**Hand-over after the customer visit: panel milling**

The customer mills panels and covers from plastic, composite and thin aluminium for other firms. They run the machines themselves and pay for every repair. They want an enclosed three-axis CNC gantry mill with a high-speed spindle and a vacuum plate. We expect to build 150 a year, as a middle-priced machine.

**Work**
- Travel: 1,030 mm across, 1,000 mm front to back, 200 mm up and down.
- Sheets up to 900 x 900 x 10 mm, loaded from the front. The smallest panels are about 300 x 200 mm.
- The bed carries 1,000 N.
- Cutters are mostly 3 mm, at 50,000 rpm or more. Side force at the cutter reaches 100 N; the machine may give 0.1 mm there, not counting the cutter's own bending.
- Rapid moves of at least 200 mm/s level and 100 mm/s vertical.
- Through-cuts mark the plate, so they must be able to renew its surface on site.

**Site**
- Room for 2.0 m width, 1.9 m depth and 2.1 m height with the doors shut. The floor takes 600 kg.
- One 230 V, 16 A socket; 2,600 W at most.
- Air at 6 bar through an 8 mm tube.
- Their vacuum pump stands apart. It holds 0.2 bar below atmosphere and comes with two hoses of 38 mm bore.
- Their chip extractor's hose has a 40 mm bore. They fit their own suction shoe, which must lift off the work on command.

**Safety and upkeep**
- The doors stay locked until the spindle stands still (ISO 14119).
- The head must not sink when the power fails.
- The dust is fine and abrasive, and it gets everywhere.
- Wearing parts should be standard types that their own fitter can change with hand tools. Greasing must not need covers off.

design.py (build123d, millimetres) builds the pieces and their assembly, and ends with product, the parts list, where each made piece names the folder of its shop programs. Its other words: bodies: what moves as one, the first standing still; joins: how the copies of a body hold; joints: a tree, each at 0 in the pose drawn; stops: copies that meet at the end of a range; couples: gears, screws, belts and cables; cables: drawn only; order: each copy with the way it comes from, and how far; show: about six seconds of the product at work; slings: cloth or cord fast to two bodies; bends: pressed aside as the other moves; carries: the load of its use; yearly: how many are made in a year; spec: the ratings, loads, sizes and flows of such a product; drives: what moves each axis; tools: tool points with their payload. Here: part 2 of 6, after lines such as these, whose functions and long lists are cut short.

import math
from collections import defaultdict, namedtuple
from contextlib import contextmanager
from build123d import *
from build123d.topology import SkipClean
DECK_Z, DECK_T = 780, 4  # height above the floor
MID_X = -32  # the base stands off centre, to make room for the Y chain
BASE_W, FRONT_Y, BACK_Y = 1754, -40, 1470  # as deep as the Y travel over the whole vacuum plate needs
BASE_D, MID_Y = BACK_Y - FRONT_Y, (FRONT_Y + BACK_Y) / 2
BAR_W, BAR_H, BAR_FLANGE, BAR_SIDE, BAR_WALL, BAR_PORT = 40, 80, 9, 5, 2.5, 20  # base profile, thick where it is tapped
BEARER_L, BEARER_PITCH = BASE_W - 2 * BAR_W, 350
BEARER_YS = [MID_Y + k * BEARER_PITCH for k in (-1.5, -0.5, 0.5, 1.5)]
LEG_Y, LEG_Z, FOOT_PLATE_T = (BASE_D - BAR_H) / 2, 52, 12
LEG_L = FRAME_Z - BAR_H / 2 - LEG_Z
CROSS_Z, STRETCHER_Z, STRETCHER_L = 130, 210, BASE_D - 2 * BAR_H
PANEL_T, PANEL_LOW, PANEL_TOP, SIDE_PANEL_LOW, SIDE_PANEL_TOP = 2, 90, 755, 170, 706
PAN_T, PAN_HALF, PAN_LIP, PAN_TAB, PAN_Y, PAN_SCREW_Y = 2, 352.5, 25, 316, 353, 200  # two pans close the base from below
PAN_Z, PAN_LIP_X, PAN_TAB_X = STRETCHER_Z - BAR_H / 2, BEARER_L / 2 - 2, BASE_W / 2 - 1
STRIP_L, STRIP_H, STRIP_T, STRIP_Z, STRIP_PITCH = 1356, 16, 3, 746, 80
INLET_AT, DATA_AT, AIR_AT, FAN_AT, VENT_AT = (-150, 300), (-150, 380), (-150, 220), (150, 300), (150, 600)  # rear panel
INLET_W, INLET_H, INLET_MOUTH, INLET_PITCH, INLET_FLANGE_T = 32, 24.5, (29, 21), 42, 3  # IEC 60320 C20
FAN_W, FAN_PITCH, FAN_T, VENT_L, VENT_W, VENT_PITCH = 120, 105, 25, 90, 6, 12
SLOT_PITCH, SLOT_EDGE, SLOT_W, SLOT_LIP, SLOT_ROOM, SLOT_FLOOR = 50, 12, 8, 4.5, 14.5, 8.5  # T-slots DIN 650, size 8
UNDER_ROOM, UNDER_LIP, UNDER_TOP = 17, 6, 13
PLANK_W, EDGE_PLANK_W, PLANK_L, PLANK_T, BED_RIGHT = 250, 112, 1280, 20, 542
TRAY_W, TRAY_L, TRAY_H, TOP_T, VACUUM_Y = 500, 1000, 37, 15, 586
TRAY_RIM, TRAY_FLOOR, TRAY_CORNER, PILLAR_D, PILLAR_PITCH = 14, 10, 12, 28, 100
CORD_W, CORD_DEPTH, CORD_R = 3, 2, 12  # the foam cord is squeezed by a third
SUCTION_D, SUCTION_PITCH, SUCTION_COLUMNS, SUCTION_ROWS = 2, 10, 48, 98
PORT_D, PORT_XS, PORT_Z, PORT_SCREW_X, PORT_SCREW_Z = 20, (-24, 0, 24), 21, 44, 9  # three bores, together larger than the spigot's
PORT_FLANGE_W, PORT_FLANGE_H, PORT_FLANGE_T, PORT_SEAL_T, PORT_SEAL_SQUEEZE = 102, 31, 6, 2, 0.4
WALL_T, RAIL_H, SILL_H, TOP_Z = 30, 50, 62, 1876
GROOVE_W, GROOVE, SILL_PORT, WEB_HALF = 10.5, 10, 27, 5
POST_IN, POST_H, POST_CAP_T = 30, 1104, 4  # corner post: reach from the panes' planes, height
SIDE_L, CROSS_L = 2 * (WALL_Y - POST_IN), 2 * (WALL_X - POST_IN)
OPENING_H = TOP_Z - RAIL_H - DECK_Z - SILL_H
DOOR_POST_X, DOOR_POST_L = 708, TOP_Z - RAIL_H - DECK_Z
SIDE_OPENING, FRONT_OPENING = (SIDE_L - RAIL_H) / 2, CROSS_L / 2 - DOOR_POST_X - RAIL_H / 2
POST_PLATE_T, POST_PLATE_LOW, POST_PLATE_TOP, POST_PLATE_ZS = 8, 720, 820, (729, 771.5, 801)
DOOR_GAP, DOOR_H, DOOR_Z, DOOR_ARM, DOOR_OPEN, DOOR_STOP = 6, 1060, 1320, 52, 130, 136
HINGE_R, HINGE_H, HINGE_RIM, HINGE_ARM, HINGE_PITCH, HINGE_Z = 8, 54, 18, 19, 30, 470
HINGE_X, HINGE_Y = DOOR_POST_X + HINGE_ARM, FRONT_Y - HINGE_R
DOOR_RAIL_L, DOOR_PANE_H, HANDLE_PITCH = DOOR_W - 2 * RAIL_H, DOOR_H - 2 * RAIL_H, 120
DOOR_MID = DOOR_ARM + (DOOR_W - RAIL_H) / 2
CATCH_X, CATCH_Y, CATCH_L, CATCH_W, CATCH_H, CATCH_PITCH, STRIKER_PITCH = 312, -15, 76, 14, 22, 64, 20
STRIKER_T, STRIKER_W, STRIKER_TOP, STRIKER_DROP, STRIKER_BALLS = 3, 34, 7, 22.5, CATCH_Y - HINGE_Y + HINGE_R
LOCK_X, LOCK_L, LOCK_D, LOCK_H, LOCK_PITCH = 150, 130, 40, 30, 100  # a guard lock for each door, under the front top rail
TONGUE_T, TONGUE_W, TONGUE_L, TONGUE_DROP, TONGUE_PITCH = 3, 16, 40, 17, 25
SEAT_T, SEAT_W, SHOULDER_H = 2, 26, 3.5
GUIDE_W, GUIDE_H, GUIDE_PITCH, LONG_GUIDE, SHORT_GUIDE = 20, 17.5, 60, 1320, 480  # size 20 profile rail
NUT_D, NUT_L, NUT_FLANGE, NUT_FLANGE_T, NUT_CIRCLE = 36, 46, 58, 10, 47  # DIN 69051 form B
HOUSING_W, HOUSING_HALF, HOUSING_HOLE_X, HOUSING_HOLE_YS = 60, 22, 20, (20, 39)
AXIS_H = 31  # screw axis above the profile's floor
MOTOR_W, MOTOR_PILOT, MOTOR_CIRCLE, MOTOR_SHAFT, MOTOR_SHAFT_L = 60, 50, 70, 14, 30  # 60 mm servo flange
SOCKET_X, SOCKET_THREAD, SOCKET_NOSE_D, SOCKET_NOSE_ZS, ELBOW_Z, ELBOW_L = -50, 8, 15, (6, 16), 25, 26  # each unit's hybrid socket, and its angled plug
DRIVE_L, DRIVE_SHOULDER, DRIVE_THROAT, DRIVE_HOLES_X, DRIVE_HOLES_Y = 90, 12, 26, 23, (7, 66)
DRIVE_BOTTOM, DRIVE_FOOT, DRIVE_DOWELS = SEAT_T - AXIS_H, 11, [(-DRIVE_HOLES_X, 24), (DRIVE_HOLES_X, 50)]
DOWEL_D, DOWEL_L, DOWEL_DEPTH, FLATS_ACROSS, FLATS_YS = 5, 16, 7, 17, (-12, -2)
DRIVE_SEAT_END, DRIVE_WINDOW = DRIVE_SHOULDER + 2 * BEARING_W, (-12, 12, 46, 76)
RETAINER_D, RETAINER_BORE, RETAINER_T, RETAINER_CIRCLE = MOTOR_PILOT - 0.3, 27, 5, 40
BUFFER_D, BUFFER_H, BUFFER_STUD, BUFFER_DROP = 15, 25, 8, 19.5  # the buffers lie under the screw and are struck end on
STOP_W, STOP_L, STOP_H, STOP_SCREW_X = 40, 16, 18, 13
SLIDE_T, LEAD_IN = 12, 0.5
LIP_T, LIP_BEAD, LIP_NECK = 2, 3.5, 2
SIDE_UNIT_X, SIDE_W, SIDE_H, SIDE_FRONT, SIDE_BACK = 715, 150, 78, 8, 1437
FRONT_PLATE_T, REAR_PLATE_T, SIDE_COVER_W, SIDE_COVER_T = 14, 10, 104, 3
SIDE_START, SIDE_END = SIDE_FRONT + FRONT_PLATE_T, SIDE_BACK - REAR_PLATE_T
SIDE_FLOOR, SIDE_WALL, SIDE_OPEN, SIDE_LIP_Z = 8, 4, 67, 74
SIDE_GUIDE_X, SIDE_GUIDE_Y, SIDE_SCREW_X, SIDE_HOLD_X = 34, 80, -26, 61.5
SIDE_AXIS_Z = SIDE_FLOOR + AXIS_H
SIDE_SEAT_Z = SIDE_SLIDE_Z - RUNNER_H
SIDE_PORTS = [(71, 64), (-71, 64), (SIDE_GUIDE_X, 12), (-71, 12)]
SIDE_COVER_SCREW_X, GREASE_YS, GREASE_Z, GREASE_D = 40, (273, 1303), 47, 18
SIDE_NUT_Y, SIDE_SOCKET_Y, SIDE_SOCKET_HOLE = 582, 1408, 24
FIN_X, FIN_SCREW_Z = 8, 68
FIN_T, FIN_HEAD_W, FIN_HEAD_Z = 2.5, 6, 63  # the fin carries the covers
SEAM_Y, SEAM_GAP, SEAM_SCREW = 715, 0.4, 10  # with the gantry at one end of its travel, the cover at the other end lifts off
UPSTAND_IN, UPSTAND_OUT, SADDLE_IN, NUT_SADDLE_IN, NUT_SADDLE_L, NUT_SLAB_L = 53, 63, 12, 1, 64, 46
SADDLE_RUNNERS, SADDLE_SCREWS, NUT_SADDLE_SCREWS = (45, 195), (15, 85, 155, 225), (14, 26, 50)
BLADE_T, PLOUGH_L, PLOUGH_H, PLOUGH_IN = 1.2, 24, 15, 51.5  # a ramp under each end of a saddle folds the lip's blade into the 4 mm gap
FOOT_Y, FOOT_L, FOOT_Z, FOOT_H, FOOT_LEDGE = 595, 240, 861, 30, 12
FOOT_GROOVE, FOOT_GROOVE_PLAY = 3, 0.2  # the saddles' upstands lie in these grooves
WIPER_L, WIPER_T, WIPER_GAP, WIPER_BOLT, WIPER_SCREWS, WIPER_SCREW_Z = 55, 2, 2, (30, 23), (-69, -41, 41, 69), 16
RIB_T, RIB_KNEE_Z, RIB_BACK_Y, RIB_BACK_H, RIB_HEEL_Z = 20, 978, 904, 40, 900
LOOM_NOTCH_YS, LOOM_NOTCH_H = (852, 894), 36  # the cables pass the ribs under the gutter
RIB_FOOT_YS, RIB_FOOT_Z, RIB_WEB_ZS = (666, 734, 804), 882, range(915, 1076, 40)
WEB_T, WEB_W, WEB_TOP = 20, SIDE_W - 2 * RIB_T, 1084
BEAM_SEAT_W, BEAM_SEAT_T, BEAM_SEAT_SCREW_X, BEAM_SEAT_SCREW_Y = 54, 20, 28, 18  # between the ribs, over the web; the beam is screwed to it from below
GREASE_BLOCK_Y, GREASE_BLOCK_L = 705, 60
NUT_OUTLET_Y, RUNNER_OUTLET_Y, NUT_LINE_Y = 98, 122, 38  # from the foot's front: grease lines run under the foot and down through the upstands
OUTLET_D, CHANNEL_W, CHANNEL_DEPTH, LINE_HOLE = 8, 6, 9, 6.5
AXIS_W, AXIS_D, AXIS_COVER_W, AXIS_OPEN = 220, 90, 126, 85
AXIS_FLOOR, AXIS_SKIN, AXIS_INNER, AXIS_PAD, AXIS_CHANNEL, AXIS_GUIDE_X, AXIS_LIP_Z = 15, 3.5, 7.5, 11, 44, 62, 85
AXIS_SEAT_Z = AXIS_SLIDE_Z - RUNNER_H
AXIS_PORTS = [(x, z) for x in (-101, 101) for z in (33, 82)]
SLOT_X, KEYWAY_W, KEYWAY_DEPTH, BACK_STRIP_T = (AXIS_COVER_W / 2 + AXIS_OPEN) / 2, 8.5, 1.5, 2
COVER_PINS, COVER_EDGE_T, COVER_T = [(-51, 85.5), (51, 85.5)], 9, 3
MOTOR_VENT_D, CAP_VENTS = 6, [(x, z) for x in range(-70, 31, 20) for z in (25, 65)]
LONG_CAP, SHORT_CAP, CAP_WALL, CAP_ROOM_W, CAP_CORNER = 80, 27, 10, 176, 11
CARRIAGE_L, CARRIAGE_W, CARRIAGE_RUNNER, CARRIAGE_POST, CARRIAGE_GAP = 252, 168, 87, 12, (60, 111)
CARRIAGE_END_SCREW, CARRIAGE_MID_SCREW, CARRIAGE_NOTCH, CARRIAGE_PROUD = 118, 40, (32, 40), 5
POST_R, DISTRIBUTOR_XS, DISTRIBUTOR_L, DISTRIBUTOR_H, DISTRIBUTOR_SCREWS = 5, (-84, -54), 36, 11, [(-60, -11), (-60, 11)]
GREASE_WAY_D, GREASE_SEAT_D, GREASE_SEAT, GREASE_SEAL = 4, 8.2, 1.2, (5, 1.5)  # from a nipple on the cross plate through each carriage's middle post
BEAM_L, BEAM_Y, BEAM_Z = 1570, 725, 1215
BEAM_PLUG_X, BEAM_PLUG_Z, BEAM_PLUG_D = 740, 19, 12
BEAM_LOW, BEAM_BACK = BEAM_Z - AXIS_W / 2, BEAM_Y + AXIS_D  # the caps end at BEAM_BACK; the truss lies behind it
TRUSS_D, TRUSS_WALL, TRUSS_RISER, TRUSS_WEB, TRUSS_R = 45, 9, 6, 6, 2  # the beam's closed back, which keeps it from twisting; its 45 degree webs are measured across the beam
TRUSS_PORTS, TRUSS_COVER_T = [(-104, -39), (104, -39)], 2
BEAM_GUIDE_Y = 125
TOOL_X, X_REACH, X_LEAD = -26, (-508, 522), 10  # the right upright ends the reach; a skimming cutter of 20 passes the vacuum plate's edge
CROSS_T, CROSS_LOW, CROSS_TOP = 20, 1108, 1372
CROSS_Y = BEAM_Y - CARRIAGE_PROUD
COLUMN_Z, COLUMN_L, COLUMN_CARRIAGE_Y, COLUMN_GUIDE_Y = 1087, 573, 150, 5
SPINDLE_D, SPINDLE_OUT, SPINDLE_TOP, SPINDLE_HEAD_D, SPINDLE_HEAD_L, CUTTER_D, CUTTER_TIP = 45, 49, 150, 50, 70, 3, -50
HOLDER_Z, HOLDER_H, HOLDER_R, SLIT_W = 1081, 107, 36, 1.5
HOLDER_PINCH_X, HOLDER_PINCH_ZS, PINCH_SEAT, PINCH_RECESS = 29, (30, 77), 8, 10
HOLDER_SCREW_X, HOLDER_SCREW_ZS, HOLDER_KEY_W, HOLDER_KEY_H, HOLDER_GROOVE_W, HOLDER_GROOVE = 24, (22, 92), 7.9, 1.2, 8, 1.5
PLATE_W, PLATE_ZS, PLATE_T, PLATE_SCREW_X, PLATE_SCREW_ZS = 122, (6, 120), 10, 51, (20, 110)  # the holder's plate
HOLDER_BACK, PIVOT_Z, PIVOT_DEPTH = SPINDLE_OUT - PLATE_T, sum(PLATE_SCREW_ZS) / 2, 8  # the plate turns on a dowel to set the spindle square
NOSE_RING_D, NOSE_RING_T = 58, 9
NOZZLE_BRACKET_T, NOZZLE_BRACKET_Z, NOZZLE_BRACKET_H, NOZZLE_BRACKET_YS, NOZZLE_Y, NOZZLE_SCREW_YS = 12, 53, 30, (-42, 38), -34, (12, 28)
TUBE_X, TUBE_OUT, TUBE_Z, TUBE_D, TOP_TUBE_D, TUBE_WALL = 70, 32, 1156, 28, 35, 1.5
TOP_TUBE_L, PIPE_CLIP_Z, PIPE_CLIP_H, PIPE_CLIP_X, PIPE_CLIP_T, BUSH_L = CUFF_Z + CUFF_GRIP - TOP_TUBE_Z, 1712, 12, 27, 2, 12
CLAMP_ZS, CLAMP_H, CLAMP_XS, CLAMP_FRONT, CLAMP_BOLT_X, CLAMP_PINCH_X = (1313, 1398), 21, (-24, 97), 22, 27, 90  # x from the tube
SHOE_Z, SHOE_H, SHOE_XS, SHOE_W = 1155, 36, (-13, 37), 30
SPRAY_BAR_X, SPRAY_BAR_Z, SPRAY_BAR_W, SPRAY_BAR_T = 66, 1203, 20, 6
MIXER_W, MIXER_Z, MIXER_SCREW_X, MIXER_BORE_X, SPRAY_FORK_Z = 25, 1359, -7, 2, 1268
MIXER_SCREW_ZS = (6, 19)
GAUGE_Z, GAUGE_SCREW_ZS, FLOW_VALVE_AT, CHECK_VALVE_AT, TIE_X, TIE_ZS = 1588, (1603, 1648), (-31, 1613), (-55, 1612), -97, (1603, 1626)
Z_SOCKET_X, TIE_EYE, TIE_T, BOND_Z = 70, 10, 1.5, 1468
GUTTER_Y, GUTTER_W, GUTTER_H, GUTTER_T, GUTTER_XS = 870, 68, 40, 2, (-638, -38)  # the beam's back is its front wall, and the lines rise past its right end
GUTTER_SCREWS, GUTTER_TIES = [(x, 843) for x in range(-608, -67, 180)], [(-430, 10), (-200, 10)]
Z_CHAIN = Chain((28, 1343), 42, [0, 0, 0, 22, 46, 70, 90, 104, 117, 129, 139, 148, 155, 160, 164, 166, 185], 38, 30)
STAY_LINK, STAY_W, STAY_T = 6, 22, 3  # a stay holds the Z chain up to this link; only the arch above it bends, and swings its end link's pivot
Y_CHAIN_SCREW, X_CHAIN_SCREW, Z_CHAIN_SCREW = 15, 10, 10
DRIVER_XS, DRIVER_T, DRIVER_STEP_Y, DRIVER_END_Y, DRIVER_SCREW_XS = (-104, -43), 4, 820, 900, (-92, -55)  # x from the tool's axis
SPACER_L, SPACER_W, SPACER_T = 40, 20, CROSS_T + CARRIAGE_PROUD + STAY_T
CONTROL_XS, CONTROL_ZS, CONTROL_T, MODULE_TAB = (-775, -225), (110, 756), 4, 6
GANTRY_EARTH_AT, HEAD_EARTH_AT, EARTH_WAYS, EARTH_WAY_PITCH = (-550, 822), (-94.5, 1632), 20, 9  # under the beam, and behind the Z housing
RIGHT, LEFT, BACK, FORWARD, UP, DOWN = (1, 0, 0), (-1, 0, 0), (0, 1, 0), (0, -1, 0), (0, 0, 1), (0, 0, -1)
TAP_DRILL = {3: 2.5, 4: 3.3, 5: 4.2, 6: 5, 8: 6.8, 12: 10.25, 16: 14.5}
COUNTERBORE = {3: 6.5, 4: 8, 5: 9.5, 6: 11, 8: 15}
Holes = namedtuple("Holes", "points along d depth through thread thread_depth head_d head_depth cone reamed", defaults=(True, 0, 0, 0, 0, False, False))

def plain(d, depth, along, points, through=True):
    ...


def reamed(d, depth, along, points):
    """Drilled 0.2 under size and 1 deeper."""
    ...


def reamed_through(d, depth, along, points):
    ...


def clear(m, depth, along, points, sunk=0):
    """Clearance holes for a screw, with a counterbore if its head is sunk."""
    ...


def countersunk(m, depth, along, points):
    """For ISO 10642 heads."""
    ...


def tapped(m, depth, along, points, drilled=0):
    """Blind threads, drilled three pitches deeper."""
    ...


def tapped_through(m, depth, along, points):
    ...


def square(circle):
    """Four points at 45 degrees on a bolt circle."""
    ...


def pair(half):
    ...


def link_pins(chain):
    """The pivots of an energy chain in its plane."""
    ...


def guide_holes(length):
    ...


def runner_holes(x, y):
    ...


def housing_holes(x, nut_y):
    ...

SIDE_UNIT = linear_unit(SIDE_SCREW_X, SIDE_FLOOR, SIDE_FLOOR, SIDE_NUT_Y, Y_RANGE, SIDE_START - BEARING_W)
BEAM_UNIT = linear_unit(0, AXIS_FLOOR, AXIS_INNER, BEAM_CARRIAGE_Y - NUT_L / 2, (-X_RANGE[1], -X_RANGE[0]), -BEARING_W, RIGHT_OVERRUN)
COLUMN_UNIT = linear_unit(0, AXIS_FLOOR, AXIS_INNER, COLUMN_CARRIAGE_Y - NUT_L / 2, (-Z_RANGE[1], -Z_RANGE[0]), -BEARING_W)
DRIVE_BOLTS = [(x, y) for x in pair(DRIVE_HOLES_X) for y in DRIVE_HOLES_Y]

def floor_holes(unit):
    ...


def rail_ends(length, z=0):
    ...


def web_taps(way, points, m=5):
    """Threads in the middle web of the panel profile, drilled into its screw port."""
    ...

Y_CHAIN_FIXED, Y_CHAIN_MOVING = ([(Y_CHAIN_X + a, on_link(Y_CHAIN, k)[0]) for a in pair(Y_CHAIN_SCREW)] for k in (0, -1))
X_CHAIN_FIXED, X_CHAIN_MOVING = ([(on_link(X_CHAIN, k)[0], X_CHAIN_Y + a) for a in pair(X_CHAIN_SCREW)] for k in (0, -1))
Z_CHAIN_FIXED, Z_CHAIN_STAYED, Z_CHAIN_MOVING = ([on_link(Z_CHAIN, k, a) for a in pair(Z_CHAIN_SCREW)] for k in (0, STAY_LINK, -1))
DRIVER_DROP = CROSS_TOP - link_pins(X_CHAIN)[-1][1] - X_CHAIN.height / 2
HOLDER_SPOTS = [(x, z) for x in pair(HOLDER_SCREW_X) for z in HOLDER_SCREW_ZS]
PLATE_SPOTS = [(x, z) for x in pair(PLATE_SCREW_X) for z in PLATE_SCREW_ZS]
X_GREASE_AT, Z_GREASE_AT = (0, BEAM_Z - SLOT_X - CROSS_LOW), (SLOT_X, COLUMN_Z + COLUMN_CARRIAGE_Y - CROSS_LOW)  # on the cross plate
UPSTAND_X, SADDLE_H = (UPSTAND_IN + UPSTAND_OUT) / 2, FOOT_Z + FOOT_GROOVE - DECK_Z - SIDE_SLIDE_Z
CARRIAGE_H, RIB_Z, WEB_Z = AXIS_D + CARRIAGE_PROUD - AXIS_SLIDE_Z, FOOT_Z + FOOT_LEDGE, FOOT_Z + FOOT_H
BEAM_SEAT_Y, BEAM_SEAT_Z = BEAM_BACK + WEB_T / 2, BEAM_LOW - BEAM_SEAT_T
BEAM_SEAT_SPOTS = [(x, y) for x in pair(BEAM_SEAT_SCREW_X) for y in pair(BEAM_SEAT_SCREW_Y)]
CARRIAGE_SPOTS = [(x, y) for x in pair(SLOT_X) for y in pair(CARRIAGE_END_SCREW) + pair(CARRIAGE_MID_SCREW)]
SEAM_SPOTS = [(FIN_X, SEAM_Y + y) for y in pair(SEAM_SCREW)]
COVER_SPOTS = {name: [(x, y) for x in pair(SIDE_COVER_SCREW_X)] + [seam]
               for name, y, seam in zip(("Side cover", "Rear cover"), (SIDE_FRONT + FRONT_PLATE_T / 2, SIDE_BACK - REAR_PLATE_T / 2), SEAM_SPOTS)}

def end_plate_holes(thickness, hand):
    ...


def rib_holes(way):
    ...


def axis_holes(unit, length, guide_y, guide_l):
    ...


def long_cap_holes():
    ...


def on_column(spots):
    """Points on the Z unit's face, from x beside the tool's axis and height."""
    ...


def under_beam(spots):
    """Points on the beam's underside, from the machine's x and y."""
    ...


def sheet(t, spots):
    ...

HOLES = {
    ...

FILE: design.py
    "Post plate": {"screws": clear(5, POST_PLATE_T, DOWN, sheet(POST_PLATE_T, [(0, z - POST_PLATE_LOW) for z in POST_PLATE_ZS]))},
    "Hinge stile": {
        "rails": clear(6, RAIL_H - 2 * GROOVE, RIGHT, [(GROOVE - RAIL_H / 2, 0, z) for z in pair((DOOR_H - RAIL_H) / 2)]),
        "hinges": web_taps(FORWARD, [(0, WALL_T / 2, z + a) for z in pair(HINGE_Z) for a in pair(HINGE_PITCH / 2)])},
    "Handle stile": {
        "rails": clear(6, RAIL_H - 2 * GROOVE, LEFT, [(RAIL_H / 2 - GROOVE, 0, z) for z in pair((DOOR_H - RAIL_H) / 2)]),
        "handle": clear(5, WALL_T, FORWARD, [(0, WALL_T / 2, z) for z in pair(HANDLE_PITCH / 2)])},
    "Door rail": rail_ends(DOOR_RAIL_L) | {
        "striker": web_taps(FORWARD, [(HINGE_X - CATCH_X - DOOR_MID + x, WALL_T / 2, 0) for x in pair(STRIKER_PITCH / 2)]),
        "tongue": web_taps(FORWARD, [(HINGE_X - LOCK_X - DOOR_MID + x, WALL_T / 2, 0) for x in pair(TONGUE_PITCH / 2)], 4)},
    "Door striker": {"screws": clear(5, STRIKER_T, DOWN, sheet(STRIKER_T, [(x, 0) for x in pair(STRIKER_PITCH / 2)]))},
    "Side housing": floor_holes(SIDE_UNIT) | {
        "guide": tapped_through(5, 10, DOWN, [(SIDE_GUIDE_X, SIDE_GUIDE_Y + y, SIDE_SEAT_Z - SEAT_T) for y in guide_holes(LONG_GUIDE)]),
        "bolts": clear(6, SIDE_FLOOR, DOWN, [(x, y, SIDE_FLOOR) for x in pair(SIDE_HOLD_X) for y in BEARER_YS]),
        "socket": tapped_through(16, SIDE_FLOOR, UP, [(SOCKET_X, SIDE_SOCKET_Y, 0)]),
        "covers": tapped(3, 7, DOWN, sheet(SIDE_H - SIDE_COVER_T, SEAM_SPOTS)),
        "front fin": tapped(3, 12, BACK, [(FIN_X, SIDE_START, FIN_SCREW_Z)]),
        "rear fin": tapped(3, 12, FORWARD, [(FIN_X, SIDE_END, FIN_SCREW_Z)]),
        "left grease": plain(GREASE_D, SIDE_WALL, RIGHT, [(-SIDE_W / 2, y, GREASE_Z) for y in GREASE_YS]),
        "right grease": plain(GREASE_D, SIDE_WALL, LEFT, [(SIDE_W / 2, y, GREASE_Z) for y in GREASE_YS]),
        "front ports": tapped(4, 17, BACK, [(x, SIDE_START, z) for x, z in SIDE_PORTS]),
        "rear ports": tapped(4, 17, FORWARD, [(x, SIDE_END, z) for x, z in SIDE_PORTS])},
    "Front plate": end_plate_holes(FRONT_PLATE_T, 1),
    "Rear plate": end_plate_holes(REAR_PLATE_T, -1) | {
        "vents": plain(MOTOR_VENT_D, REAR_PLATE_T, FORWARD, [(a - SIDE_SCREW_X, 0, SIDE_AXIS_Z + b) for a in (-24, -12, 12, 24) for b in pair(18)])},
    **{name: {"screws": countersunk(3, SIDE_COVER_T, DOWN, sheet(SIDE_COVER_T, spots))} for name, spots in COVER_SPOTS.items()},
    "Saddle": {
        "runners": clear(5, SADDLE_H, DOWN, sheet(SADDLE_H, [p for y in SADDLE_RUNNERS for p in runner_holes(SIDE_GUIDE_X, y)]), sunk=SADDLE_H - SLIDE_T + 5.5),
        "grease": plain(LINE_HOLE, SADDLE_H, DOWN, [(UPSTAND_X, RUNNER_OUTLET_Y, SADDLE_H)]),
        "foot": tapped(5, 11, DOWN, [(UPSTAND_X, y, SADDLE_H) for y in SADDLE_SCREWS])},
    "Nut saddle": {
        "housing": clear(5, SLIDE_T, DOWN, sheet(SLIDE_T, housing_holes(SIDE_SCREW_X, SIDE_NUT_Y - FOOT_Y)), sunk=5.5),
        "grease": plain(LINE_HOLE, SADDLE_H, DOWN, [(-UPSTAND_X, NUT_LINE_Y, SADDLE_H)]),
        "foot": tapped(5, 11, DOWN, [(-UPSTAND_X, y, SADDLE_H) for y in NUT_SADDLE_SCREWS])},
    "Drive block": {
        "bolts": clear(5, MOTOR_W / 2 - DRIVE_BOTTOM, DOWN, sheet(MOTOR_W / 2, DRIVE_BOLTS), sunk=MOTOR_W / 2 - DRIVE_BOTTOM - DRIVE_FOOT),
        "dowels": reamed(DOWEL_D, DOWEL_DEPTH, UP, sheet(DRIVE_BOTTOM, DRIVE_DOWELS)),
        "retainer": clear(4, DRIVE_SEAT_END, BACK, [(x, 0, z) for x, z in square(RETAINER_CIRCLE)]),
        "buffer": tapped(4, BUFFER_STUD + 1.5, BACK, [(0, 0, -BUFFER_DROP)]),
        "motor": tapped(5, 11, FORWARD, [(x, DRIVE_L, z) for x, z in square(MOTOR_CIRCLE)])},
    "Stop block": {
        "bolts": clear(5, STOP_H, DOWN, [(x, -STOP_L / 2, STOP_H) for x in pair(STOP_SCREW_X)]),
        "buffer": tapped(4, BUFFER_STUD + 1.5, FORWARD, [(0, 0, AXIS_H - BUFFER_DROP)])},
    "Bearing retainer": {"screws": tapped_through(4, RETAINER_T, DOWN, sheet(RETAINER_T, square(RETAINER_CIRCLE)))},
    "Nut housing": {
        "flange": tapped(6, 12, BACK, [(x, 0, z) for x, z in square(NUT_CIRCLE)]),
        "top": tapped(5, 11, DOWN, sheet(HOUSING_HALF, housing_holes(0, 0)))},
    "Gantry foot": {
        "saddles": clear(5, FOOT_H - FOOT_GROOVE, DOWN, sheet(FOOT_H, [(UPSTAND_X, y) for y in SADDLE_SCREWS] + [(-UPSTAND_X, y) for y in NUT_SADDLE_SCREWS]), sunk=FOOT_H - FOOT_LEDGE + 5.5),
        "outlets": plain(OUTLET_D, FOOT_H, DOWN, [(0, y, FOOT_H) for y in (NUT_OUTLET_Y, RUNNER_OUTLET_Y)]),
        "grease block": tapped(4, 10, DOWN, [(0, GREASE_BLOCK_Y - FOOT_Y, FOOT_H)]),
        **{name: tapped(6, 14, way, [(-way[0] * WEB_W / 2, y - FOOT_Y, RIB_FOOT_Z - FOOT_Z) for y in RIB_FOOT_YS]) for name, way in (("left rib", RIGHT), ("right rib", LEFT))},
        **{name: tapped(5, 13, way, [(x, y, WIPER_BOLT[1]) for x in pair(WIPER_BOLT[0])]) for name, way, y in (("front wiper", BACK, 0), ("rear wiper", FORWARD, FOOT_L))}},
    "Wiper block": {
        "bolts": clear(5, WIPER_L, BACK, [(x, -WIPER_L, WIPER_BOLT[1]) for x in pair(WIPER_BOLT[0])]),
        "plate": tapped(4, 10, BACK, [(x, -WIPER_L, WIPER_SCREW_Z) for x in WIPER_SCREWS])},
    **{name: {"bolt heads": plain(COUNTERBORE[5], WIPER_T, DOWN, sheet(WIPER_T, [(x, WIPER_BOLT[1]) for x in pair(WIPER_BOLT[0])])),
              "screws": clear(4, WIPER_T, DOWN, sheet(WIPER_T, [(x, WIPER_SCREW_Z) for x in WIPER_SCREWS]))} for name in ("Wiper", "Wiper plate")},
    "Left rib": rib_holes(RIGHT),
    "Right rib": rib_holes(LEFT),
    "Web": {name: tapped(6, 14, way, [(-way[0] * WEB_W / 2, WEB_T / 2, z - WEB_Z) for z in RIB_WEB_ZS]) for name, way in (("left rib", RIGHT), ("right rib", LEFT))},
    "Beam seat": {
        "beam": clear(6, BEAM_SEAT_T, UP, sheet(0, BEAM_SEAT_SPOTS), sunk=8.5),
        **{name: tapped(6, 14, way, [(-way[0] * WEB_W / 2, y, BEAM_SEAT_T / 2) for y in pair(BEAM_SEAT_SCREW_Y)]) for name, way in (("left rib", RIGHT), ("right rib", LEFT))}},
    "Beam": axis_holes(BEAM_UNIT, BEAM_L, BEAM_GUIDE_Y, LONG_GUIDE) | {
        "seats": tapped_through(6, TRUSS_WALL, RIGHT, under_beam([(side + x, BEAM_SEAT_Y + y) for side in pair(SIDE_UNIT_X) for x, y in BEAM_SEAT_SPOTS])),
        "gutter": tapped_through(5, TRUSS_WALL, RIGHT, under_beam(GUTTER_SCREWS)),
        "earth": tapped_through(4, TRUSS_WALL, RIGHT, under_beam([GANTRY_EARTH_AT])),
        **{name: tapped(4, 10, way, [(x, y, z) for x, z in TRUSS_PORTS]) for name, way, y in (("near cover", BACK, 0), ("far cover", FORWARD, BEAM_L))},
        "plugs": plain(BEAM_PLUG_D, TRUSS_WALL, LEFT, [(AXIS_W / 2, BEAM_L / 2 + x, BEAM_PLUG_Z) for x in pair(BEAM_PLUG_X)])},
    "Truss cover": {"screws": clear(4, TRUSS_COVER_T, DOWN, sheet(TRUSS_COVER_T, TRUSS_PORTS))},
    "Z housing": axis_holes(COLUMN_UNIT, COLUMN_L, COLUMN_GUIDE_Y, SHORT_GUIDE) | {
        "holder plate": tapped_through(6, AXIS_PAD, UP, on_column([(x, HOLDER_Z + z) for x, z in PLATE_SPOTS])),
        "pivot": reamed_through(DOWEL_D, AXIS_FLOOR - KEYWAY_DEPTH, UP, [(0, HOLDER_Z + PIVOT_Z - COLUMN_Z, KEYWAY_DEPTH)]),
        "earth": tapped(4, 6, DOWN, [(x, y, AXIS_D) for x, y, _ in on_column([HEAD_EARTH_AT])]),
        "bond": tapped(4, 6, UP, [(0, BOND_Z - COLUMN_Z, KEYWAY_DEPTH)]),
        "clamps": tapped_through(6, AXIS_PAD, UP, on_column([(TUBE_X + CLAMP_BOLT_X, z + CLAMP_H / 2) for z in CLAMP_ZS])),
        "gauge": tapped(4, 8, UP, [(x, y, KEYWAY_DEPTH) for x, y, _ in on_column([(0, z) for z in GAUGE_SCREW_ZS])]),
        "flow valve": tapped_through(3, AXIS_SKIN, UP, on_column([(FLOW_VALVE_AT[0], FLOW_VALVE_AT[1] - 14)])),
        "ties and check valve": tapped_through(3, AXIS_PAD, UP, on_column([(TIE_X, z + TIE_EYE) for z in TIE_ZS] + [CHECK_VALVE_AT]))},
    "Bearing cap": {"bolts": clear(6, SHORT_CAP, BACK, [(x, -SHORT_CAP, z) for x, z in AXIS_PORTS], sunk=7), "pins": reamed(4, 8, FORWARD, [(x, 0, z) for x, z in COVER_PINS])},
    "Beam motor cap": long_cap_holes() | {
        "chain": tapped(4, 9, RIGHT, [(-AXIS_W / 2, -BEAM_L / 2 - x, BEAM_BACK - y) for x, y in Y_CHAIN_MOVING]),
        "socket": tapped_through(16, CAP_WALL, UP, [(SOCKET_X, LONG_CAP / 2, 0)])},
    "Z motor cap": long_cap_holes() | {
        "chain": tapped_through(4, CAP_WALL, DOWN, [(TOOL_X - x, z - COLUMN_Z - COLUMN_L, AXIS_D) for x, z in Z_CHAIN_MOVING]),
        "pipe clip": tapped(4, 10, UP, [(-TUBE_X - PIPE_CLIP_X, PIPE_CLIP_Z + PIPE_CLIP_H / 2 - COLUMN_Z - COLUMN_L, 0)]),
        "socket": tapped_through(16, CAP_WALL, FORWARD, [(Z_SOCKET_X, LONG_CAP, AXIS_D / 2)])},
    "Carriage": {
        "runners": clear(5, SLIDE_T, DOWN, sheet(SLIDE_T, [p for x in pair(AXIS_GUIDE_X) for y in pair(CARRIAGE_RUNNER) for p in runner_holes(x, y)]), sunk=5.5),
        "housing": clear(5, SLIDE_T, DOWN, sheet(SLIDE_T, housing_holes(0, -NUT_L / 2)), sunk=5.5),
        "grease": Holes([(-SLOT_X, 0, CARRIAGE_H)], DOWN, GREASE_WAY_D, CARRIAGE_H, head_d=GREASE_SEAT_D, head_depth=GREASE_SEAT),
        "distributor": tapped_through(4, SLIDE_T, UP, sheet(0, DISTRIBUTOR_SCREWS)),
        "posts": tapped(6, 12, DOWN, sheet(CARRIAGE_H, CARRIAGE_SPOTS))},
    "Cross plate": {
        "X carriage": clear(6, CROSS_T, DOWN, sheet(CROSS_T, [(x, BEAM_Z - CROSS_LOW + z) for x in pair(CARRIAGE_END_SCREW) for z in pair(SLOT_X)]), sunk=8.5),
        "Z carriage": clear(6, CROSS_T, UP, sheet(0, [(x, COLUMN_Z + COLUMN_CARRIAGE_Y - CROSS_LOW + y) for x, y in CARRIAGE_SPOTS]), sunk=8.5),
        "Z chain": tapped(4, 10, UP, sheet(0, [(x - TOOL_X, z - CROSS_LOW) for x, z in Z_CHAIN_FIXED])),
        "X grease": plain(GREASE_WAY_D, CROSS_T / 2, UP, sheet(0, [X_GREASE_AT]), through=False),
        "Z grease": plain(GREASE_WAY_D, CROSS_T / 2, DOWN, sheet(CROSS_T, [Z_GREASE_AT]), through=False),
        "X nipple": tapped(8, 8, BACK, [(X_GREASE_AT[0], 0, CROSS_T / 2)], drilled=X_GREASE_AT[1] + GREASE_WAY_D),
        "Z nipple": tapped(8, 8, LEFT, [(CARRIAGE_L / 2, Z_GREASE_AT[1], CROSS_T / 2)], drilled=CARRIAGE_L / 2 - Z_GREASE_AT[0] + GREASE_WAY_D),
        "driver": tapped(5, 10, FORWARD, [(x, CROSS_TOP - CROSS_LOW, CROSS_T / 2) for x in DRIVER_SCREW_XS])},
    "Chain gutter": {
        "screws": clear(5, GUTTER_T, UP, sheet(0, [(x, y - GUTTER_Y) for x, y in GUTTER_SCREWS])),
        "chain": clear(4, GUTTER_T, DOWN, sheet(GUTTER_T, [(x, y - GUTTER_Y) for x, y in X_CHAIN_FIXED])),
        "ties": countersunk(3, GUTTER_T, DOWN, sheet(GUTTER_T, GUTTER_TIES))},
    "Chain driver": {
        "screws": clear(5, DRIVER_T, DOWN, sheet(DRIVER_T, [(x, -CROSS_T / 2) for x in DRIVER_SCREW_XS])),
        "chain": tapped_through(4, DRIVER_T, DOWN, sheet(DRIVER_T - DRIVER_DROP, [(x - TOOL_X, y - CROSS_Y) for x, y in X_CHAIN_MOVING]))},
    "Chain spacer": {"screws": clear(4, SPACER_T, DOWN, sheet(SPACER_T, [(x, 0) for x in pair(Z_CHAIN_SCREW)]))},
    "Chain stay": {"screws": clear(4, STAY_T, DOWN, sheet(STAY_T, Z_CHAIN_FIXED)), "chain": tapped_through(4, STAY_T, DOWN, sheet(STAY_T, Z_CHAIN_STAYED))},
    "Holder plate": {
        "housing": clear(6, PLATE_T, BACK, [(x, HOLDER_BACK, z) for x, z in PLATE_SPOTS]),
        "holder": countersunk(6, PLATE_T, FORWARD, [(x, SPINDLE_OUT, z) for x, z in HOLDER_SPOTS]),
        "pivot": reamed_through(DOWEL_D, PLATE_T - HOLDER_GROOVE, FORWARD, [(0, SPINDLE_OUT, PIVOT_Z)])},
    "Spindle holder": {
        "mounting": tapped(6, 12, FORWARD, [(x, HOLDER_BACK, z) for x, z in HOLDER_SPOTS]),
        "pinch": clear(5, PINCH_SEAT, BACK, [(HOLDER_PINCH_X, -PINCH_SEAT, z) for z in HOLDER_PINCH_ZS]),
        "pinch threads": tapped(5, 14, BACK, [(HOLDER_PINCH_X, 0, z) for z in HOLDER_PINCH_ZS]),
        "nozzle bracket": tapped(4, 10, RIGHT, [(-HOLDER_R, y, NOZZLE_BRACKET_Z + NOZZLE_BRACKET_H / 2) for y in NOZZLE_SCREW_YS])},
    "Nose ring": {"set screw": tapped_through(4, (NOSE_RING_D - SPINDLE_D) / 2 + 0.2, BACK, [(0, -NOSE_RING_D / 2, NOSE_RING_T / 2)])},
    "Nozzle bracket": {
        "screws": clear(4, NOZZLE_BRACKET_T, RIGHT, [(-NOZZLE_BRACKET_T, y, NOZZLE_BRACKET_H / 2) for y in NOZZLE_SCREW_YS], sunk=4.5),
        "nozzle": tapped_through(6, NOZZLE_BRACKET_H, DOWN, [(-NOZZLE_BRACKET_T / 2, NOZZLE_Y, NOZZLE_BRACKET_H)])},
    "Tube clamp": {
        "bolt": clear(6, CLAMP_FRONT + TUBE_OUT, BACK, [(CLAMP_BOLT_X, -CLAMP_FRONT, CLAMP_H / 2)], sunk=7),
        "pinch": clear(5, CLAMP_FRONT, BACK, [(CLAMP_PINCH_X, -CLAMP_FRONT, CLAMP_H / 2)], sunk=5.5),
        "pinch thread": tapped(5, 15, BACK, [(CLAMP_PINCH_X, 0, CLAMP_H / 2)]),
        "bar": tapped(5, 8, BACK, [(SPRAY_BAR_X, -CLAMP_FRONT, CLAMP_H / 2)])},
    "Shoe carrier": {"rod": tapped(8, 15, DOWN, [(0, 0, SHOE_H)]), "shoe": plain(12, SHOE_W, BACK, [(20, -SHOE_W / 2, SHOE_H / 2)])},
    "Spray bar": {
        "screws": clear(5, SPRAY_BAR_T, BACK, [(0, -SPRAY_BAR_T, z + CLAMP_H / 2 - SPRAY_BAR_Z) for z in CLAMP_ZS]),
        "mixer": tapped_through(4, SPRAY_BAR_T, BACK, [(0, -SPRAY_BAR_T, MIXER_Z + z - SPRAY_BAR_Z) for z in MIXER_SCREW_ZS])},
    "Mixing block": {
        "screws": clear(4, MIXER_W, BACK, [(MIXER_SCREW_X, -MIXER_W / 2, z) for z in MIXER_SCREW_ZS]),
        "passage": tapped_through(8, MIXER_W, DOWN, [(MIXER_BORE_X, 0, MIXER_W)])},
}
HOLES["Side sill"]["post"] = clear(6, SILL_H - 2 * GROOVE, UP, [(0, 0, GROOVE)])

# ---------------------------------------------------------------- Sections: corners are (a, b) or (a, b, radius); ports are (a, b, diameter)
Section = namedtuple("Section", "outline voids ports", defaults=((), ()))


def rectangle(a0, a1, b0, b1, r=0):
    return [(a0, b0, r), (a1, b0, r), (a1, b1, r), (a0, b1, r)]


def flipped(points, a=-1, b=1):
    return [(a * p[0], b * p[1], *p[2:]) for p in points][::a * b]


def both_sides(half):
    return half + flipped(half)


def swapped(section):
    """The same section with its two directions exchanged."""
    swap = lambda points: [(p[1], p[0], *p[2:]) for p in points]
    return Section(swap(section.outline), [swap(void) for void in section.voids], swap(section.ports))


def bead(face, way, z):
    """The root of a sealing lip, and the groove that holds it, going into a face."""
    neck, end = face + way * LIP_NECK, face + way * (LIP_NECK + LIP_BEAD)
    return [(face, z - LIP_T / 2), (neck, z - LIP_T / 2), (neck, z - LIP_BEAD / 2), (end, z - LIP_BEAD / 2),
            (end, z + LIP_BEAD / 2), (neck, z + LIP_BEAD / 2), (neck, z + LIP_T / 2), (face, z + LIP_T / 2)]

def bar_section():
    inner, side, web = BAR_W / 2 - BAR_WALL, BAR_W / 2 - BAR_SIDE, BAR_WALL / 2
    boss = lambda way: [(3, BAR_PORT + way * 6.5), (6.5, BAR_PORT + way * 3), (6.5, BAR_PORT + way * web), (inner if way > 0 else side, BAR_PORT + way * web)]
    outer_void = both_sides(boss(1) + [(inner, BAR_H / 2 - BAR_FLANGE)])
    middle_void = both_sides(flipped(boss(-1), 1, -1)[::-1] + boss(-1)[::-1])
    return Section(rectangle(-BAR_W / 2, BAR_W / 2, -BAR_H / 2, BAR_H / 2, 1.5), [outer_void, middle_void, flipped(outer_void, 1, -1)],
                   [(0, b, TAP_DRILL[8]) for b in pair(BAR_PORT)])


def panel_section(low, high, port):
    """Panel profile: a pane groove in each narrow face, and a screw port in the web."""
    half, slot, wall = WALL_T / 2, GROOVE_W / 2, 2.5
    outline = both_sides([(slot, low + GROOVE), (slot, low), (half, low, 1.5), (half, high, 1.5), (slot, high), (slot, high - GROOVE)])
    void = lambda web, end, floor: both_sides([(half - wall, web), (half - wall, end), (slot + wall, end), (slot + wall, floor)])
    return Section(outline, [void(port + WEB_HALF, high - wall, high - GROOVE - 3), void(port - WEB_HALF, low + wall, low + GROOVE + 3)], [(0, port, TAP_DRILL[6])])


def corner_section():
    half, slot, wall, floor = WALL_T / 2, GROOVE_W / 2, 2.5, POST_IN - GROOVE
    around = lambda corner, side: [corner] + side + [(b, a, *r) for a, b, *r in side[::-1]]
    outline = around((-half, -half, 8), [(POST_IN, -half), (POST_IN, -slot), (floor, -slot), (floor, slot), (POST_IN, slot), (POST_IN, half)])
    void = around((wall - half, wall - half, 5.5), [(POST_IN - wall, wall - half), (POST_IN - wall, -slot - wall), (floor - 4, -slot - wall),
                                                   (floor - 4, slot + wall), (POST_IN - wall, slot + wall), (POST_IN - wall, half - 1)])
    return Section(outline, [void])


def plank_section(width):
    def tee(x, room, face, lip, floor):
        side = [(SLOT_W / 2, face), (SLOT_W / 2, lip), (room / 2, lip), (room / 2, floor)]
        return [(x + a, b) for a, b in both_sides(side)]

    slots = [-SLOT_EDGE - k * SLOT_PITCH for k in range(width // SLOT_PITCH)]
    under = [p for x in slots for p in tee(x - SLOT_PITCH / 2, UNDER_ROOM, 0, UNDER_LIP, UNDER_TOP)][::-1]
    top = [p for x in slots for p in tee(x, SLOT_ROOM, PLANK_T, PLANK_T - SLOT_LIP, SLOT_FLOOR)]
    return Section([(-width, 0), *under, (0, 0), (0, PLANK_T, 0.8), *top, (-width, PLANK_T, 0.8)])


def side_section():
    half, inner, cover, g = SIDE_W / 2, SIDE_W / 2 - SIDE_WALL, SIDE_H - SIDE_COVER_T, SIDE_GUIDE_X
    wall = [(half, 0), (half, 69), (half - 1, 69), (half - 1, 71), (half, 71), (half, SIDE_H, 1), (SIDE_OPEN, SIDE_H),
            *bead(SIDE_OPEN, 1, SIDE_LIP_Z)[::-1], (SIDE_OPEN, 59), (inner, 59), (inner, 17), (SIDE_OPEN, 17), (SIDE_OPEN, SIDE_FLOOR)]
    seat = [(g + a, b) for a, b in both_sides([(SEAT_W / 2, SIDE_FLOOR), (SEAT_W / 2, SIDE_SEAT_Z - SEAT_T)])]
    fin = [(FIN_X + a, b) for a, b in both_sides([(FIN_T / 2, SIDE_FLOOR), (FIN_T / 2, FIN_HEAD_Z - 2), (FIN_HEAD_W / 2, FIN_HEAD_Z), (FIN_HEAD_W / 2, cover)])]
    void = [(g + a, b) for a, b in both_sides([(4.5, 16), (4.5, SIDE_FLOOR), (9.5, SIDE_FLOOR), (9.5, SIDE_SEAT_Z - SEAT_T - 10)])]
    return Section(wall + seat + fin + flipped(wall), [void], [(*p, TAP_DRILL[4]) for p in SIDE_PORTS])


def axis_channel():
    """One side of the channel for guides and drive, and the void in its wall."""
    half, inner, seat = AXIS_W / 2, AXIS_W / 2 - AXIS_SKIN, AXIS_SEAT_Z - SEAT_T
    side = [(half, AXIS_D, 1.5), (AXIS_OPEN, AXIS_D), *bead(AXIS_OPEN, 1, AXIS_LIP_Z)[::-1], (AXIS_OPEN, seat), (AXIS_CHANNEL, seat), (AXIS_CHANNEL, AXIS_FLOOR)]
    return side, [(AXIS_OPEN + AXIS_SKIN, 39), (inner, 39), (inner, 76), (95, 76), (95, 79.5), (AXIS_OPEN + AXIS_SKIN, 79.5)]


def axis_section():
    half, strip, inner, seat = AXIS_W / 2, AXIS_COVER_W / 2, AXIS_W / 2 - AXIS_SKIN, AXIS_SEAT_Z - SEAT_T
    side, wall_void = axis_channel()
    outline = both_sides([(KEYWAY_W / 2, KEYWAY_DEPTH), (KEYWAY_W / 2, 0), (strip, 0), (strip - 1, BACK_STRIP_T), (AXIS_OPEN + 1, BACK_STRIP_T), (AXIS_OPEN, 0),
                          (half, 0, 1.5), *side])
    voids = [rectangle(7, AXIS_CHANNEL - AXIS_SKIN, AXIS_SKIN, AXIS_FLOOR - AXIS_INNER),
             [(AXIS_CHANNEL + AXIS_SKIN, AXIS_PAD), (inner, AXIS_PAD), (inner, 27), (95, 27),
              (95, seat - AXIS_SKIN), (75, seat - AXIS_SKIN), (75, seat - 10), (AXIS_CHANNEL + AXIS_SKIN, seat - 10)],
             wall_void]
    return Section(outline, voids + [flipped(void) for void in voids], [(*p, TAP_DRILL[6]) for p in AXIS_PORTS])


def beam_section():
    """The same channel on a closed back: four webs run from the channel's corners to the middle and the corners of the back wall."""
    side, wall_void = axis_channel()
    inner, back, floor, seat = AXIS_W / 2 - TRUSS_WALL, TRUSS_WALL - TRUSS_D, AXIS_FLOOR - AXIS_INNER, AXIS_SEAT_Z - SEAT_T - 10
    root, tip, riser, r = TRUSS_WEB / 2, inner - TRUSS_WEB, AXIS_CHANNEL + TRUSS_RISER, TRUSS_R
    middle = [(0, back + root, r), (floor - back - root, floor, r), (back + root - floor, floor, r)]
    voids = [[(root, back, r), (tip, back, r), ((root + tip) / 2, back + (tip - root) / 2, r)],
             [(inner, back, r), (inner, seat), (riser, seat, r), (riser, back + inner - riser, r)], wall_void]
    ports = [(*p, TAP_DRILL[6]) for p in AXIS_PORTS] + [(*p, TAP_DRILL[4]) for p in TRUSS_PORTS]
    return Section(both_sides([(AXIS_W / 2, -TRUSS_D, 1.5), *side]), [middle] + voids + [flipped(void) for void in voids], ports)


def cover_section():
    half, low = AXIS_COVER_W / 2, AXIS_D - COVER_EDGE_T
    return Section(both_sides([(46, AXIS_D - COVER_T), (46, low), (half, low), *bead(half, -1, AXIS_LIP_Z), (half, AXIS_D, 1)]), (), [(*p, 4.1) for p in COVER_PINS])


BAR, SILL, RAIL = bar_section(), panel_section(0, SILL_H, SILL_PORT), panel_section(-RAIL_H / 2, RAIL_H / 2, 0)
POST, CORNER, AXIS, AXIS_COVER = swapped(RAIL), corner_section(), axis_section(), cover_section()
PROFILES = {  # section, axis, from, to
    "Side rail": (BAR, "X", *pair(BASE_D / 2)),
    **{name: (BAR, "X", *pair(BEARER_L / 2)) for name in ("Bearer", "Front bearer", "Rear bearer", "Cross stretcher")},
    "Side stretcher": (BAR, "X", *pair(STRETCHER_L / 2)),
    "Leg": (BAR, "Z", 0, LEG_L),
    "Bed plank": (plank_section(PLANK_W), "Y", 0, PLANK_L),
    "Edge plank": (plank_section(EDGE_PLANK_W), "Y", 0, PLANK_L),
    "Corner post": (CORNER, "Z", 0, POST_H),
    "Side sill": (SILL, "X", *pair(SIDE_L / 2)),
    "Rear sill": (SILL, "X", *pair(CROSS_L / 2)),
    "Front sill": (SILL, "X", *pair(FRONT_OPENING / 2)),
    "Side top rail": (RAIL, "X", *pair(SIDE_L / 2)),
    "Rear top rail": (RAIL, "X", *pair(CROSS_L / 2)),
    "Front top rail": (RAIL, "X", *pair(CROSS_L / 2)),
    "Mid post": (POST, "Z", 0, OPENING_H),
    "Door post": (POST, "Z", 0, DOOR_POST_L),
    "Hinge stile": (POST, "Z", *pair(DOOR_H / 2)),
    "Handle stile": (POST, "Z", *pair(DOOR_H / 2)),
    "Door rail": (RAIL, "X", *pair(DOOR_RAIL_L / 2)),
    "Side housing": (side_section(), "Y", SIDE_START, SIDE_END),
    "Beam": (beam_section(), "Y", 0, BEAM_L),
    "Z housing": (AXIS, "Y", 0, COLUMN_L),
    "Beam cover": (AXIS_COVER, "Y", 0, BEAM_L),
    "Z cover": (AXIS_COVER, "Y", 0, COLUMN_L),
}
OPENINGS = {"Side": (SIDE_OPENING, OPENING_H), "Rear": (CROSS_L, OPENING_H), "Front": (FRONT_OPENING, OPENING_H), "Door": (DOOR_RAIL_L, DOOR_PANE_H)}
LOOM_NOTCH = [(LOOM_NOTCH_YS[1], BEAM_LOW), (LOOM_NOTCH_YS[1], BEAM_LOW - LOOM_NOTCH_H, 8), (LOOM_NOTCH_YS[0], BEAM_LOW - LOOM_NOTCH_H, 8), (LOOM_NOTCH_YS[0], BEAM_LOW)]
RIB_OUTLINE = [(y - FOOT_Y, z - RIB_Z, *r) for y, z, *r in [(FOOT_Y, RIB_Z), (FOOT_Y + FOOT_L, RIB_Z), (FOOT_Y + FOOT_L, RIB_HEEL_Z, 20), (RIB_BACK_Y, BEAM_LOW - RIB_BACK_H),
                                                           (RIB_BACK_Y, BEAM_LOW), *LOOM_NOTCH, (BEAM_Y, BEAM_LOW), (FOOT_Y, RIB_KNEE_Z)]]
BEAM_SEAT_OUTLINE = rectangle(*pair(WEB_W / 2), *pair(BEAM_SEAT_W / 2))
# The striker's tongue, from the door's face: a shoulder that stops on the catch, a waist for its balls, and a head with 30 degree ramps.
STRIKER_TONGUE = [(STRIKER_W / 2, STRIKER_BALLS - CATCH_W / 2), (4.5, STRIKER_BALLS - CATCH_W / 2), (4.5, STRIKER_BALLS + 1.5), (6, STRIKER_BALLS + 4), (6, STRIKER_BALLS + 5), (3, STRIKER_BALLS + 10)]
HOLDER_OUTLINE = [(-HOLDER_R, -HOLDER_R, HOLDER_R - 1), (HOLDER_R, -HOLDER_R, HOLDER_R - 1), (HOLDER_R, HOLDER_BACK), (-HOLDER_R, HOLDER_BACK)]
PLATE_OUTLINE = rectangle(*pair(PLATE_W / 2), *PLATE_ZS, 2)
NUT_SADDLE_OUTLINE = [(-UPSTAND_OUT, 0), (NUT_SADDLE_IN, 0), (NUT_SADDLE_IN, NUT_SLAB_L), (-UPSTAND_IN, NUT_SLAB_L, 8), (-UPSTAND_IN, NUT_SADDLE_L), (-UPSTAND_OUT, NUT_SADDLE_L)]
GREASE_CHANNELS = [[(0, RUNNER_OUTLET_Y), (UPSTAND_X, RUNNER_OUTLET_Y)], [(0, NUT_OUTLET_Y), (0, NUT_LINE_Y), (-UPSTAND_X, NUT_LINE_Y)]]
CARRIAGE_OUTLINE = both_sides([(CARRIAGE_W / 2, -CARRIAGE_L / 2, 2), (CARRIAGE_W / 2, CARRIAGE_L / 2, 2), (CARRIAGE_NOTCH[0] + 4, CARRIAGE_L / 2), (CARRIAGE_NOTCH[0] + 4, CARRIAGE_NOTCH[1], 8)])
CARRIAGE_POSTS = [rectangle(x - CARRIAGE_POST / 2, x + CARRIAGE_POST / 2, *ys, POST_R) for x in pair(SLOT_X)
                  for ys in ((-CARRIAGE_L / 2, -CARRIAGE_GAP[1]), pair(CARRIAGE_GAP[0]), (CARRIAGE_GAP[1], CARRIAGE_L / 2))]
CAP_OUTLINE = rectangle(-AXIS_W / 2, AXIS_W / 2, 0, AXIS_D, 1.5)
CAP_ROOM = rectangle(-CAP_ROOM_W / 2, CAP_ROOM_W / 2, CAP_WALL, AXIS_D - CAP_WALL, CAP_CORNER)
TRAY_ROOM = rectangle(TRAY_RIM - TRAY_W / 2, TRAY_W / 2 - TRAY_RIM, TRAY_RIM - TRAY_L / 2, TRAY_L / 2 - TRAY_RIM, TRAY_CORNER)
SUCTION_SPOTS = [((i - (SUCTION_COLUMNS - 1) / 2) * SUCTION_PITCH, (j - (SUCTION_ROWS - 1) / 2) * SUCTION_PITCH) for j in range(SUCTION_ROWS) for i in range(SUCTION_COLUMNS)]
PORT_FLANGE = rectangle(*pair(PORT_FLANGE_W / 2), *pair(PORT_FLANGE_H / 2), 4)
PORT_MOUTH = rectangle(PORT_XS[0] - PORT_D / 2, PORT_XS[-1] + PORT_D / 2, *pair(PORT_D / 2), PORT_D / 2 - 1)


def cord_line(off):
    """The sealing cord's way round the tray's rim, moved outward by off."""
    x, y = (TRAY_W - TRAY_RIM) / 2 + off, (TRAY_L - TRAY_RIM) / 2 + off
    return rectangle(-x, x, -y, y, CORD_R + off)


def ploughs(length):
    """The two corners that are cut from under a saddle's ends."""
    return [[(y, 0), (y + way * PLOUGH_L, 0), (y, PLOUGH_H)] for y, way in ((0, 1), (length, -1))]


def stay_edge(off):
    """An edge of the chain's stay, beside the links that it holds."""
    pins, turns = link_pins(Z_CHAIN)[:STAY_LINK + 2], [math.radians(heading) for heading in Z_CHAIN.headings[:STAY_LINK + 1]]
    edge = []
    for k, ((x, z), before, after) in enumerate(zip(pins, turns[:1] + turns, turns + turns[-1:])):
        if before != after or k in (0, STAY_LINK + 1):
            mitre, heading = off / math.cos((after - before) / 2), (before + after) / 2
            edge.append((x - mitre * math.sin(heading), z + mitre * math.cos(heading), 5))
    return edge


NOTCH_XS, NOTCH_Z = [DOOR_POST_X + a for a in pair(RAIL_H / 2 + 1)], POST_PLATE_LOW - 1
VENT_SLOTS = [rectangle(*pair(VENT_L / 2), k * VENT_PITCH - VENT_W / 2, k * VENT_PITCH + VENT_W / 2, 2) for k in range(-3, 4)]
VENTS = [[(x + a, z + b, r) for a, b, r in slot] for x, z in (FAN_AT, VENT_AT) for slot in VENT_SLOTS]
INLET_CUTOUT = rectangle(*[INLET_AT[0] + a for a in pair(INLET_W / 2 + 0.3)], *[INLET_AT[1] + b for b in pair(INLET_H / 2 + 0.3)], 1)
SHEETS = {  # outline, thickness, slots
    "Deck": (rectangle(MID_X - BASE_W / 2, MID_X + BASE_W / 2, FRONT_Y, BACK_Y, 2), DECK_T),
    "Front panel": (both_sides([(BASE_W / 2, PANEL_LOW, 2), (BASE_W / 2, PANEL_TOP, 2), (NOTCH_XS[1], PANEL_TOP), (NOTCH_XS[1], NOTCH_Z, 1),
                                (NOTCH_XS[0], NOTCH_Z, 1), (NOTCH_XS[0], PANEL_TOP)]), PANEL_T),
    "Rear panel": (rectangle(*pair(BASE_W / 2), PANEL_LOW, PANEL_TOP, 2), PANEL_T, VENTS + [INLET_CUTOUT]),
    "Side panel": (rectangle(*pair(BASE_D / 2), SIDE_PANEL_LOW, SIDE_PANEL_TOP, 2), PANEL_T),
    "Front strip": (rectangle(*pair(STRIP_L / 2), *pair(STRIP_H / 2), 1), STRIP_T),
    "Control plate": (rectangle(*CONTROL_XS, *CONTROL_ZS, 5), CONTROL_T),
    "Side cover": (rectangle(*pair(SIDE_COVER_W / 2), SIDE_FRONT, SEAM_Y - SEAM_GAP / 2, 1), SIDE_COVER_T),
    "Rear cover": (rectangle(*pair(SIDE_COVER_W / 2), SEAM_Y + SEAM_GAP / 2, SIDE_BACK, 1), SIDE_COVER_T),
    "Chain stay": (stay_edge(-STAY_W / 2) + stay_edge(STAY_W / 2)[::-1], STAY_T),
    "Spigot seal": (PORT_FLANGE, PORT_SEAL_T, [PORT_MOUTH]),
    "Wiper": (rectangle(*pair(SIDE_W / 2), DECK_Z + SIDE_H - FOOT_Z + 0.2, FOOT_H, 0.5), WIPER_T),
    "Wiper plate": (rectangle(*pair(SIDE_W / 2), 4, FOOT_H, 1), WIPER_T),
    "Truss cover": (rectangle(*pair(AXIS_W / 2), -TRUSS_D, 0, 1.5), TRUSS_COVER_T),
}


# ---------------------------------------------------------------- Features, used inside BuildPart
CUT, STANDING = Mode.SUBTRACT, (Align.CENTER, Align.CENTER, Align.MIN)


def sketch(outline, voids=(), ports=()):
    """A polygon with rounded corners, less its voids and round ports."""
    with BuildSketch() as drawn:
        for k, points in enumerate((outline, *voids)):
            with BuildSketch(mode=CUT if k else Mode.ADD) as loop:
                Polygon(*[p[:2] for p in points], align=None)
                for r in {p[2] for p in points if p[2:] and p[2]}:
                    fillet([v for v in loop.vertices() if any(p[2:] == (r,) and math.dist(p[:2], (v.X, v.Y)) < 1e-6 for p in points)], r)
        for a, b, d in ports:
            with Locations((a, b)):
                Circle(d / 2, mode=CUT)
    return drawn.sketch


def prism(section, axis, start, end, mode=Mode.ADD):
    """Extrudes a section or an outline along X (a, b = y, z), Y (x, z) or Z (x, y)."""
    face = sketch(*section) if isinstance(section, Section) else sketch(section)
    plane, way = {"X": (Plane.YZ.offset(start), RIGHT), "Y": (Plane.XZ.offset(-start), BACK), "Z": (Plane.XY.offset(start), UP)}[axis]
    extrude(plane * face, amount=end - start, dir=way, mode=mode)


def block(x0, x1, y0, y1, z0, z1, mode=Mode.ADD):
    with Locations((x0, y0, z0)):
        Box(x1 - x0, y1 - y0, z1 - z0, align=Align.MIN, mode=mode)


def rod(d, length, along, *points, mode=Mode.ADD):
    with Locations(*[Plane(p, z_dir=along) for p in points]):
        Cylinder(d / 2, length, align=STANDING, mode=mode)


def taper(d0, d1, length, along, *points, mode=Mode.ADD):
    with Locations(*[Plane(p, z_dir=along) for p in points]):
        Cone(d0 / 2, d1 / 2, length, align=STANDING, mode=mode)


def lead_in(d, along, point):
    taper(d + 2 * LEAD_IN, d, LEAD_IN, along, point, mode=CUT)


def turned(outline, axis="Z"):
    """Revolves an outline of (radius, position) about Y or Z."""
    revolve((Plane.XZ if axis == "Z" else Plane.XY) * sketch(outline), Axis.Z if axis == "Z" else Axis.Y)


def hexagon(across, z0, z1, mode=Mode.ADD):
    r = across / math.sqrt(3)
    prism([(r * math.cos(k * math.pi / 3), r * math.sin(k * math.pi / 3)) for k in range(6)], "Z", z0, z1, mode)


def drill(*patterns):
    for holes in patterns:
        if holes.thread:
            rod(holes.thread, holes.thread_depth, holes.along, *holes.points, mode=CUT)
        if holes.depth > holes.thread_depth:
            rod(holes.d, holes.depth, holes.along, *holes.points, mode=CUT)
        if holes.cone:
            taper(holes.head_d, holes.d, (holes.head_d - holes.d) / 2, holes.along, *holes.points, mode=CUT)
        elif holes.head_d:
            rod(holes.head_d, holes.head_depth, holes.along, *holes.points, mode=CUT)


def drill_all(name):
    drill(*HOLES.get(name, {}).values())


def profile_piece(name):
    """A length of extrusion, sawn and drilled."""
    with BuildPart() as piece:
        prism(*PROFILES[name])
        drill_all(name)
    return piece.part


def flat_piece(name, outline, thickness, voids=()):
    with BuildPart() as piece:
        prism(Section(outline, voids), "Z", 0, thickness)
        drill_all(name)
    return piece.part


# ---------------------------------------------------------------- Base
def make_side_rail():
    return profile_piece("Side rail")


def make_bearer():
    return profile_piece("Bearer")


def make_front_bearer():
    return profile_piece("Front bearer")


def make_rear_bearer():
    return profile_piece("Rear bearer")


def make_cross_stretcher():
    return profile_piece("Cross stretcher")


def make_side_stretcher():
    return profile_piece("Side stretcher")


def make_leg():
    return profile_piece("Leg")


def make_foot_plate():
    return flat_piece("Foot plate", rectangle(*pair(BAR_W / 2), *pair(BAR_H / 2)), FOOT_PLATE_T)


def make_levelling_foot():
    with BuildPart() as piece:
        turned([(0, 0), (30, 0), (30, 5), (12, 15), (6, 15), (6, 72), (0, 72)])
        hexagon(17, 15, 22)
    return piece.part


def make_deck():
    return flat_piece("Deck", *SHEETS["Deck"])


def make_front_panel():
    return flat_piece("Front panel", *SHEETS["Front panel"])


def make_rear_panel():
    return flat_piece("Rear panel", *SHEETS["Rear panel"])


def make_side_panel():
    return flat_piece("Side panel", *SHEETS["Side panel"])


def make_floor_pan():
    t = PAN_T
    with BuildPart() as piece:
        prism(both_sides([(PAN_HALF, 0, 2 * t), (PAN_HALF, PAN_LIP), (PAN_HALF - t, PAN_LIP), (PAN_HALF - t, t, t)]), "X", *pair(PAN_LIP_X))
        block(*pair(PAN_TAB_X), *pair(PAN_TAB), 0, t)
        drill_all("Floor pan")
    return piece.part


def make_front_strip():
    return flat_piece("Front strip", *SHEETS["Front strip"])
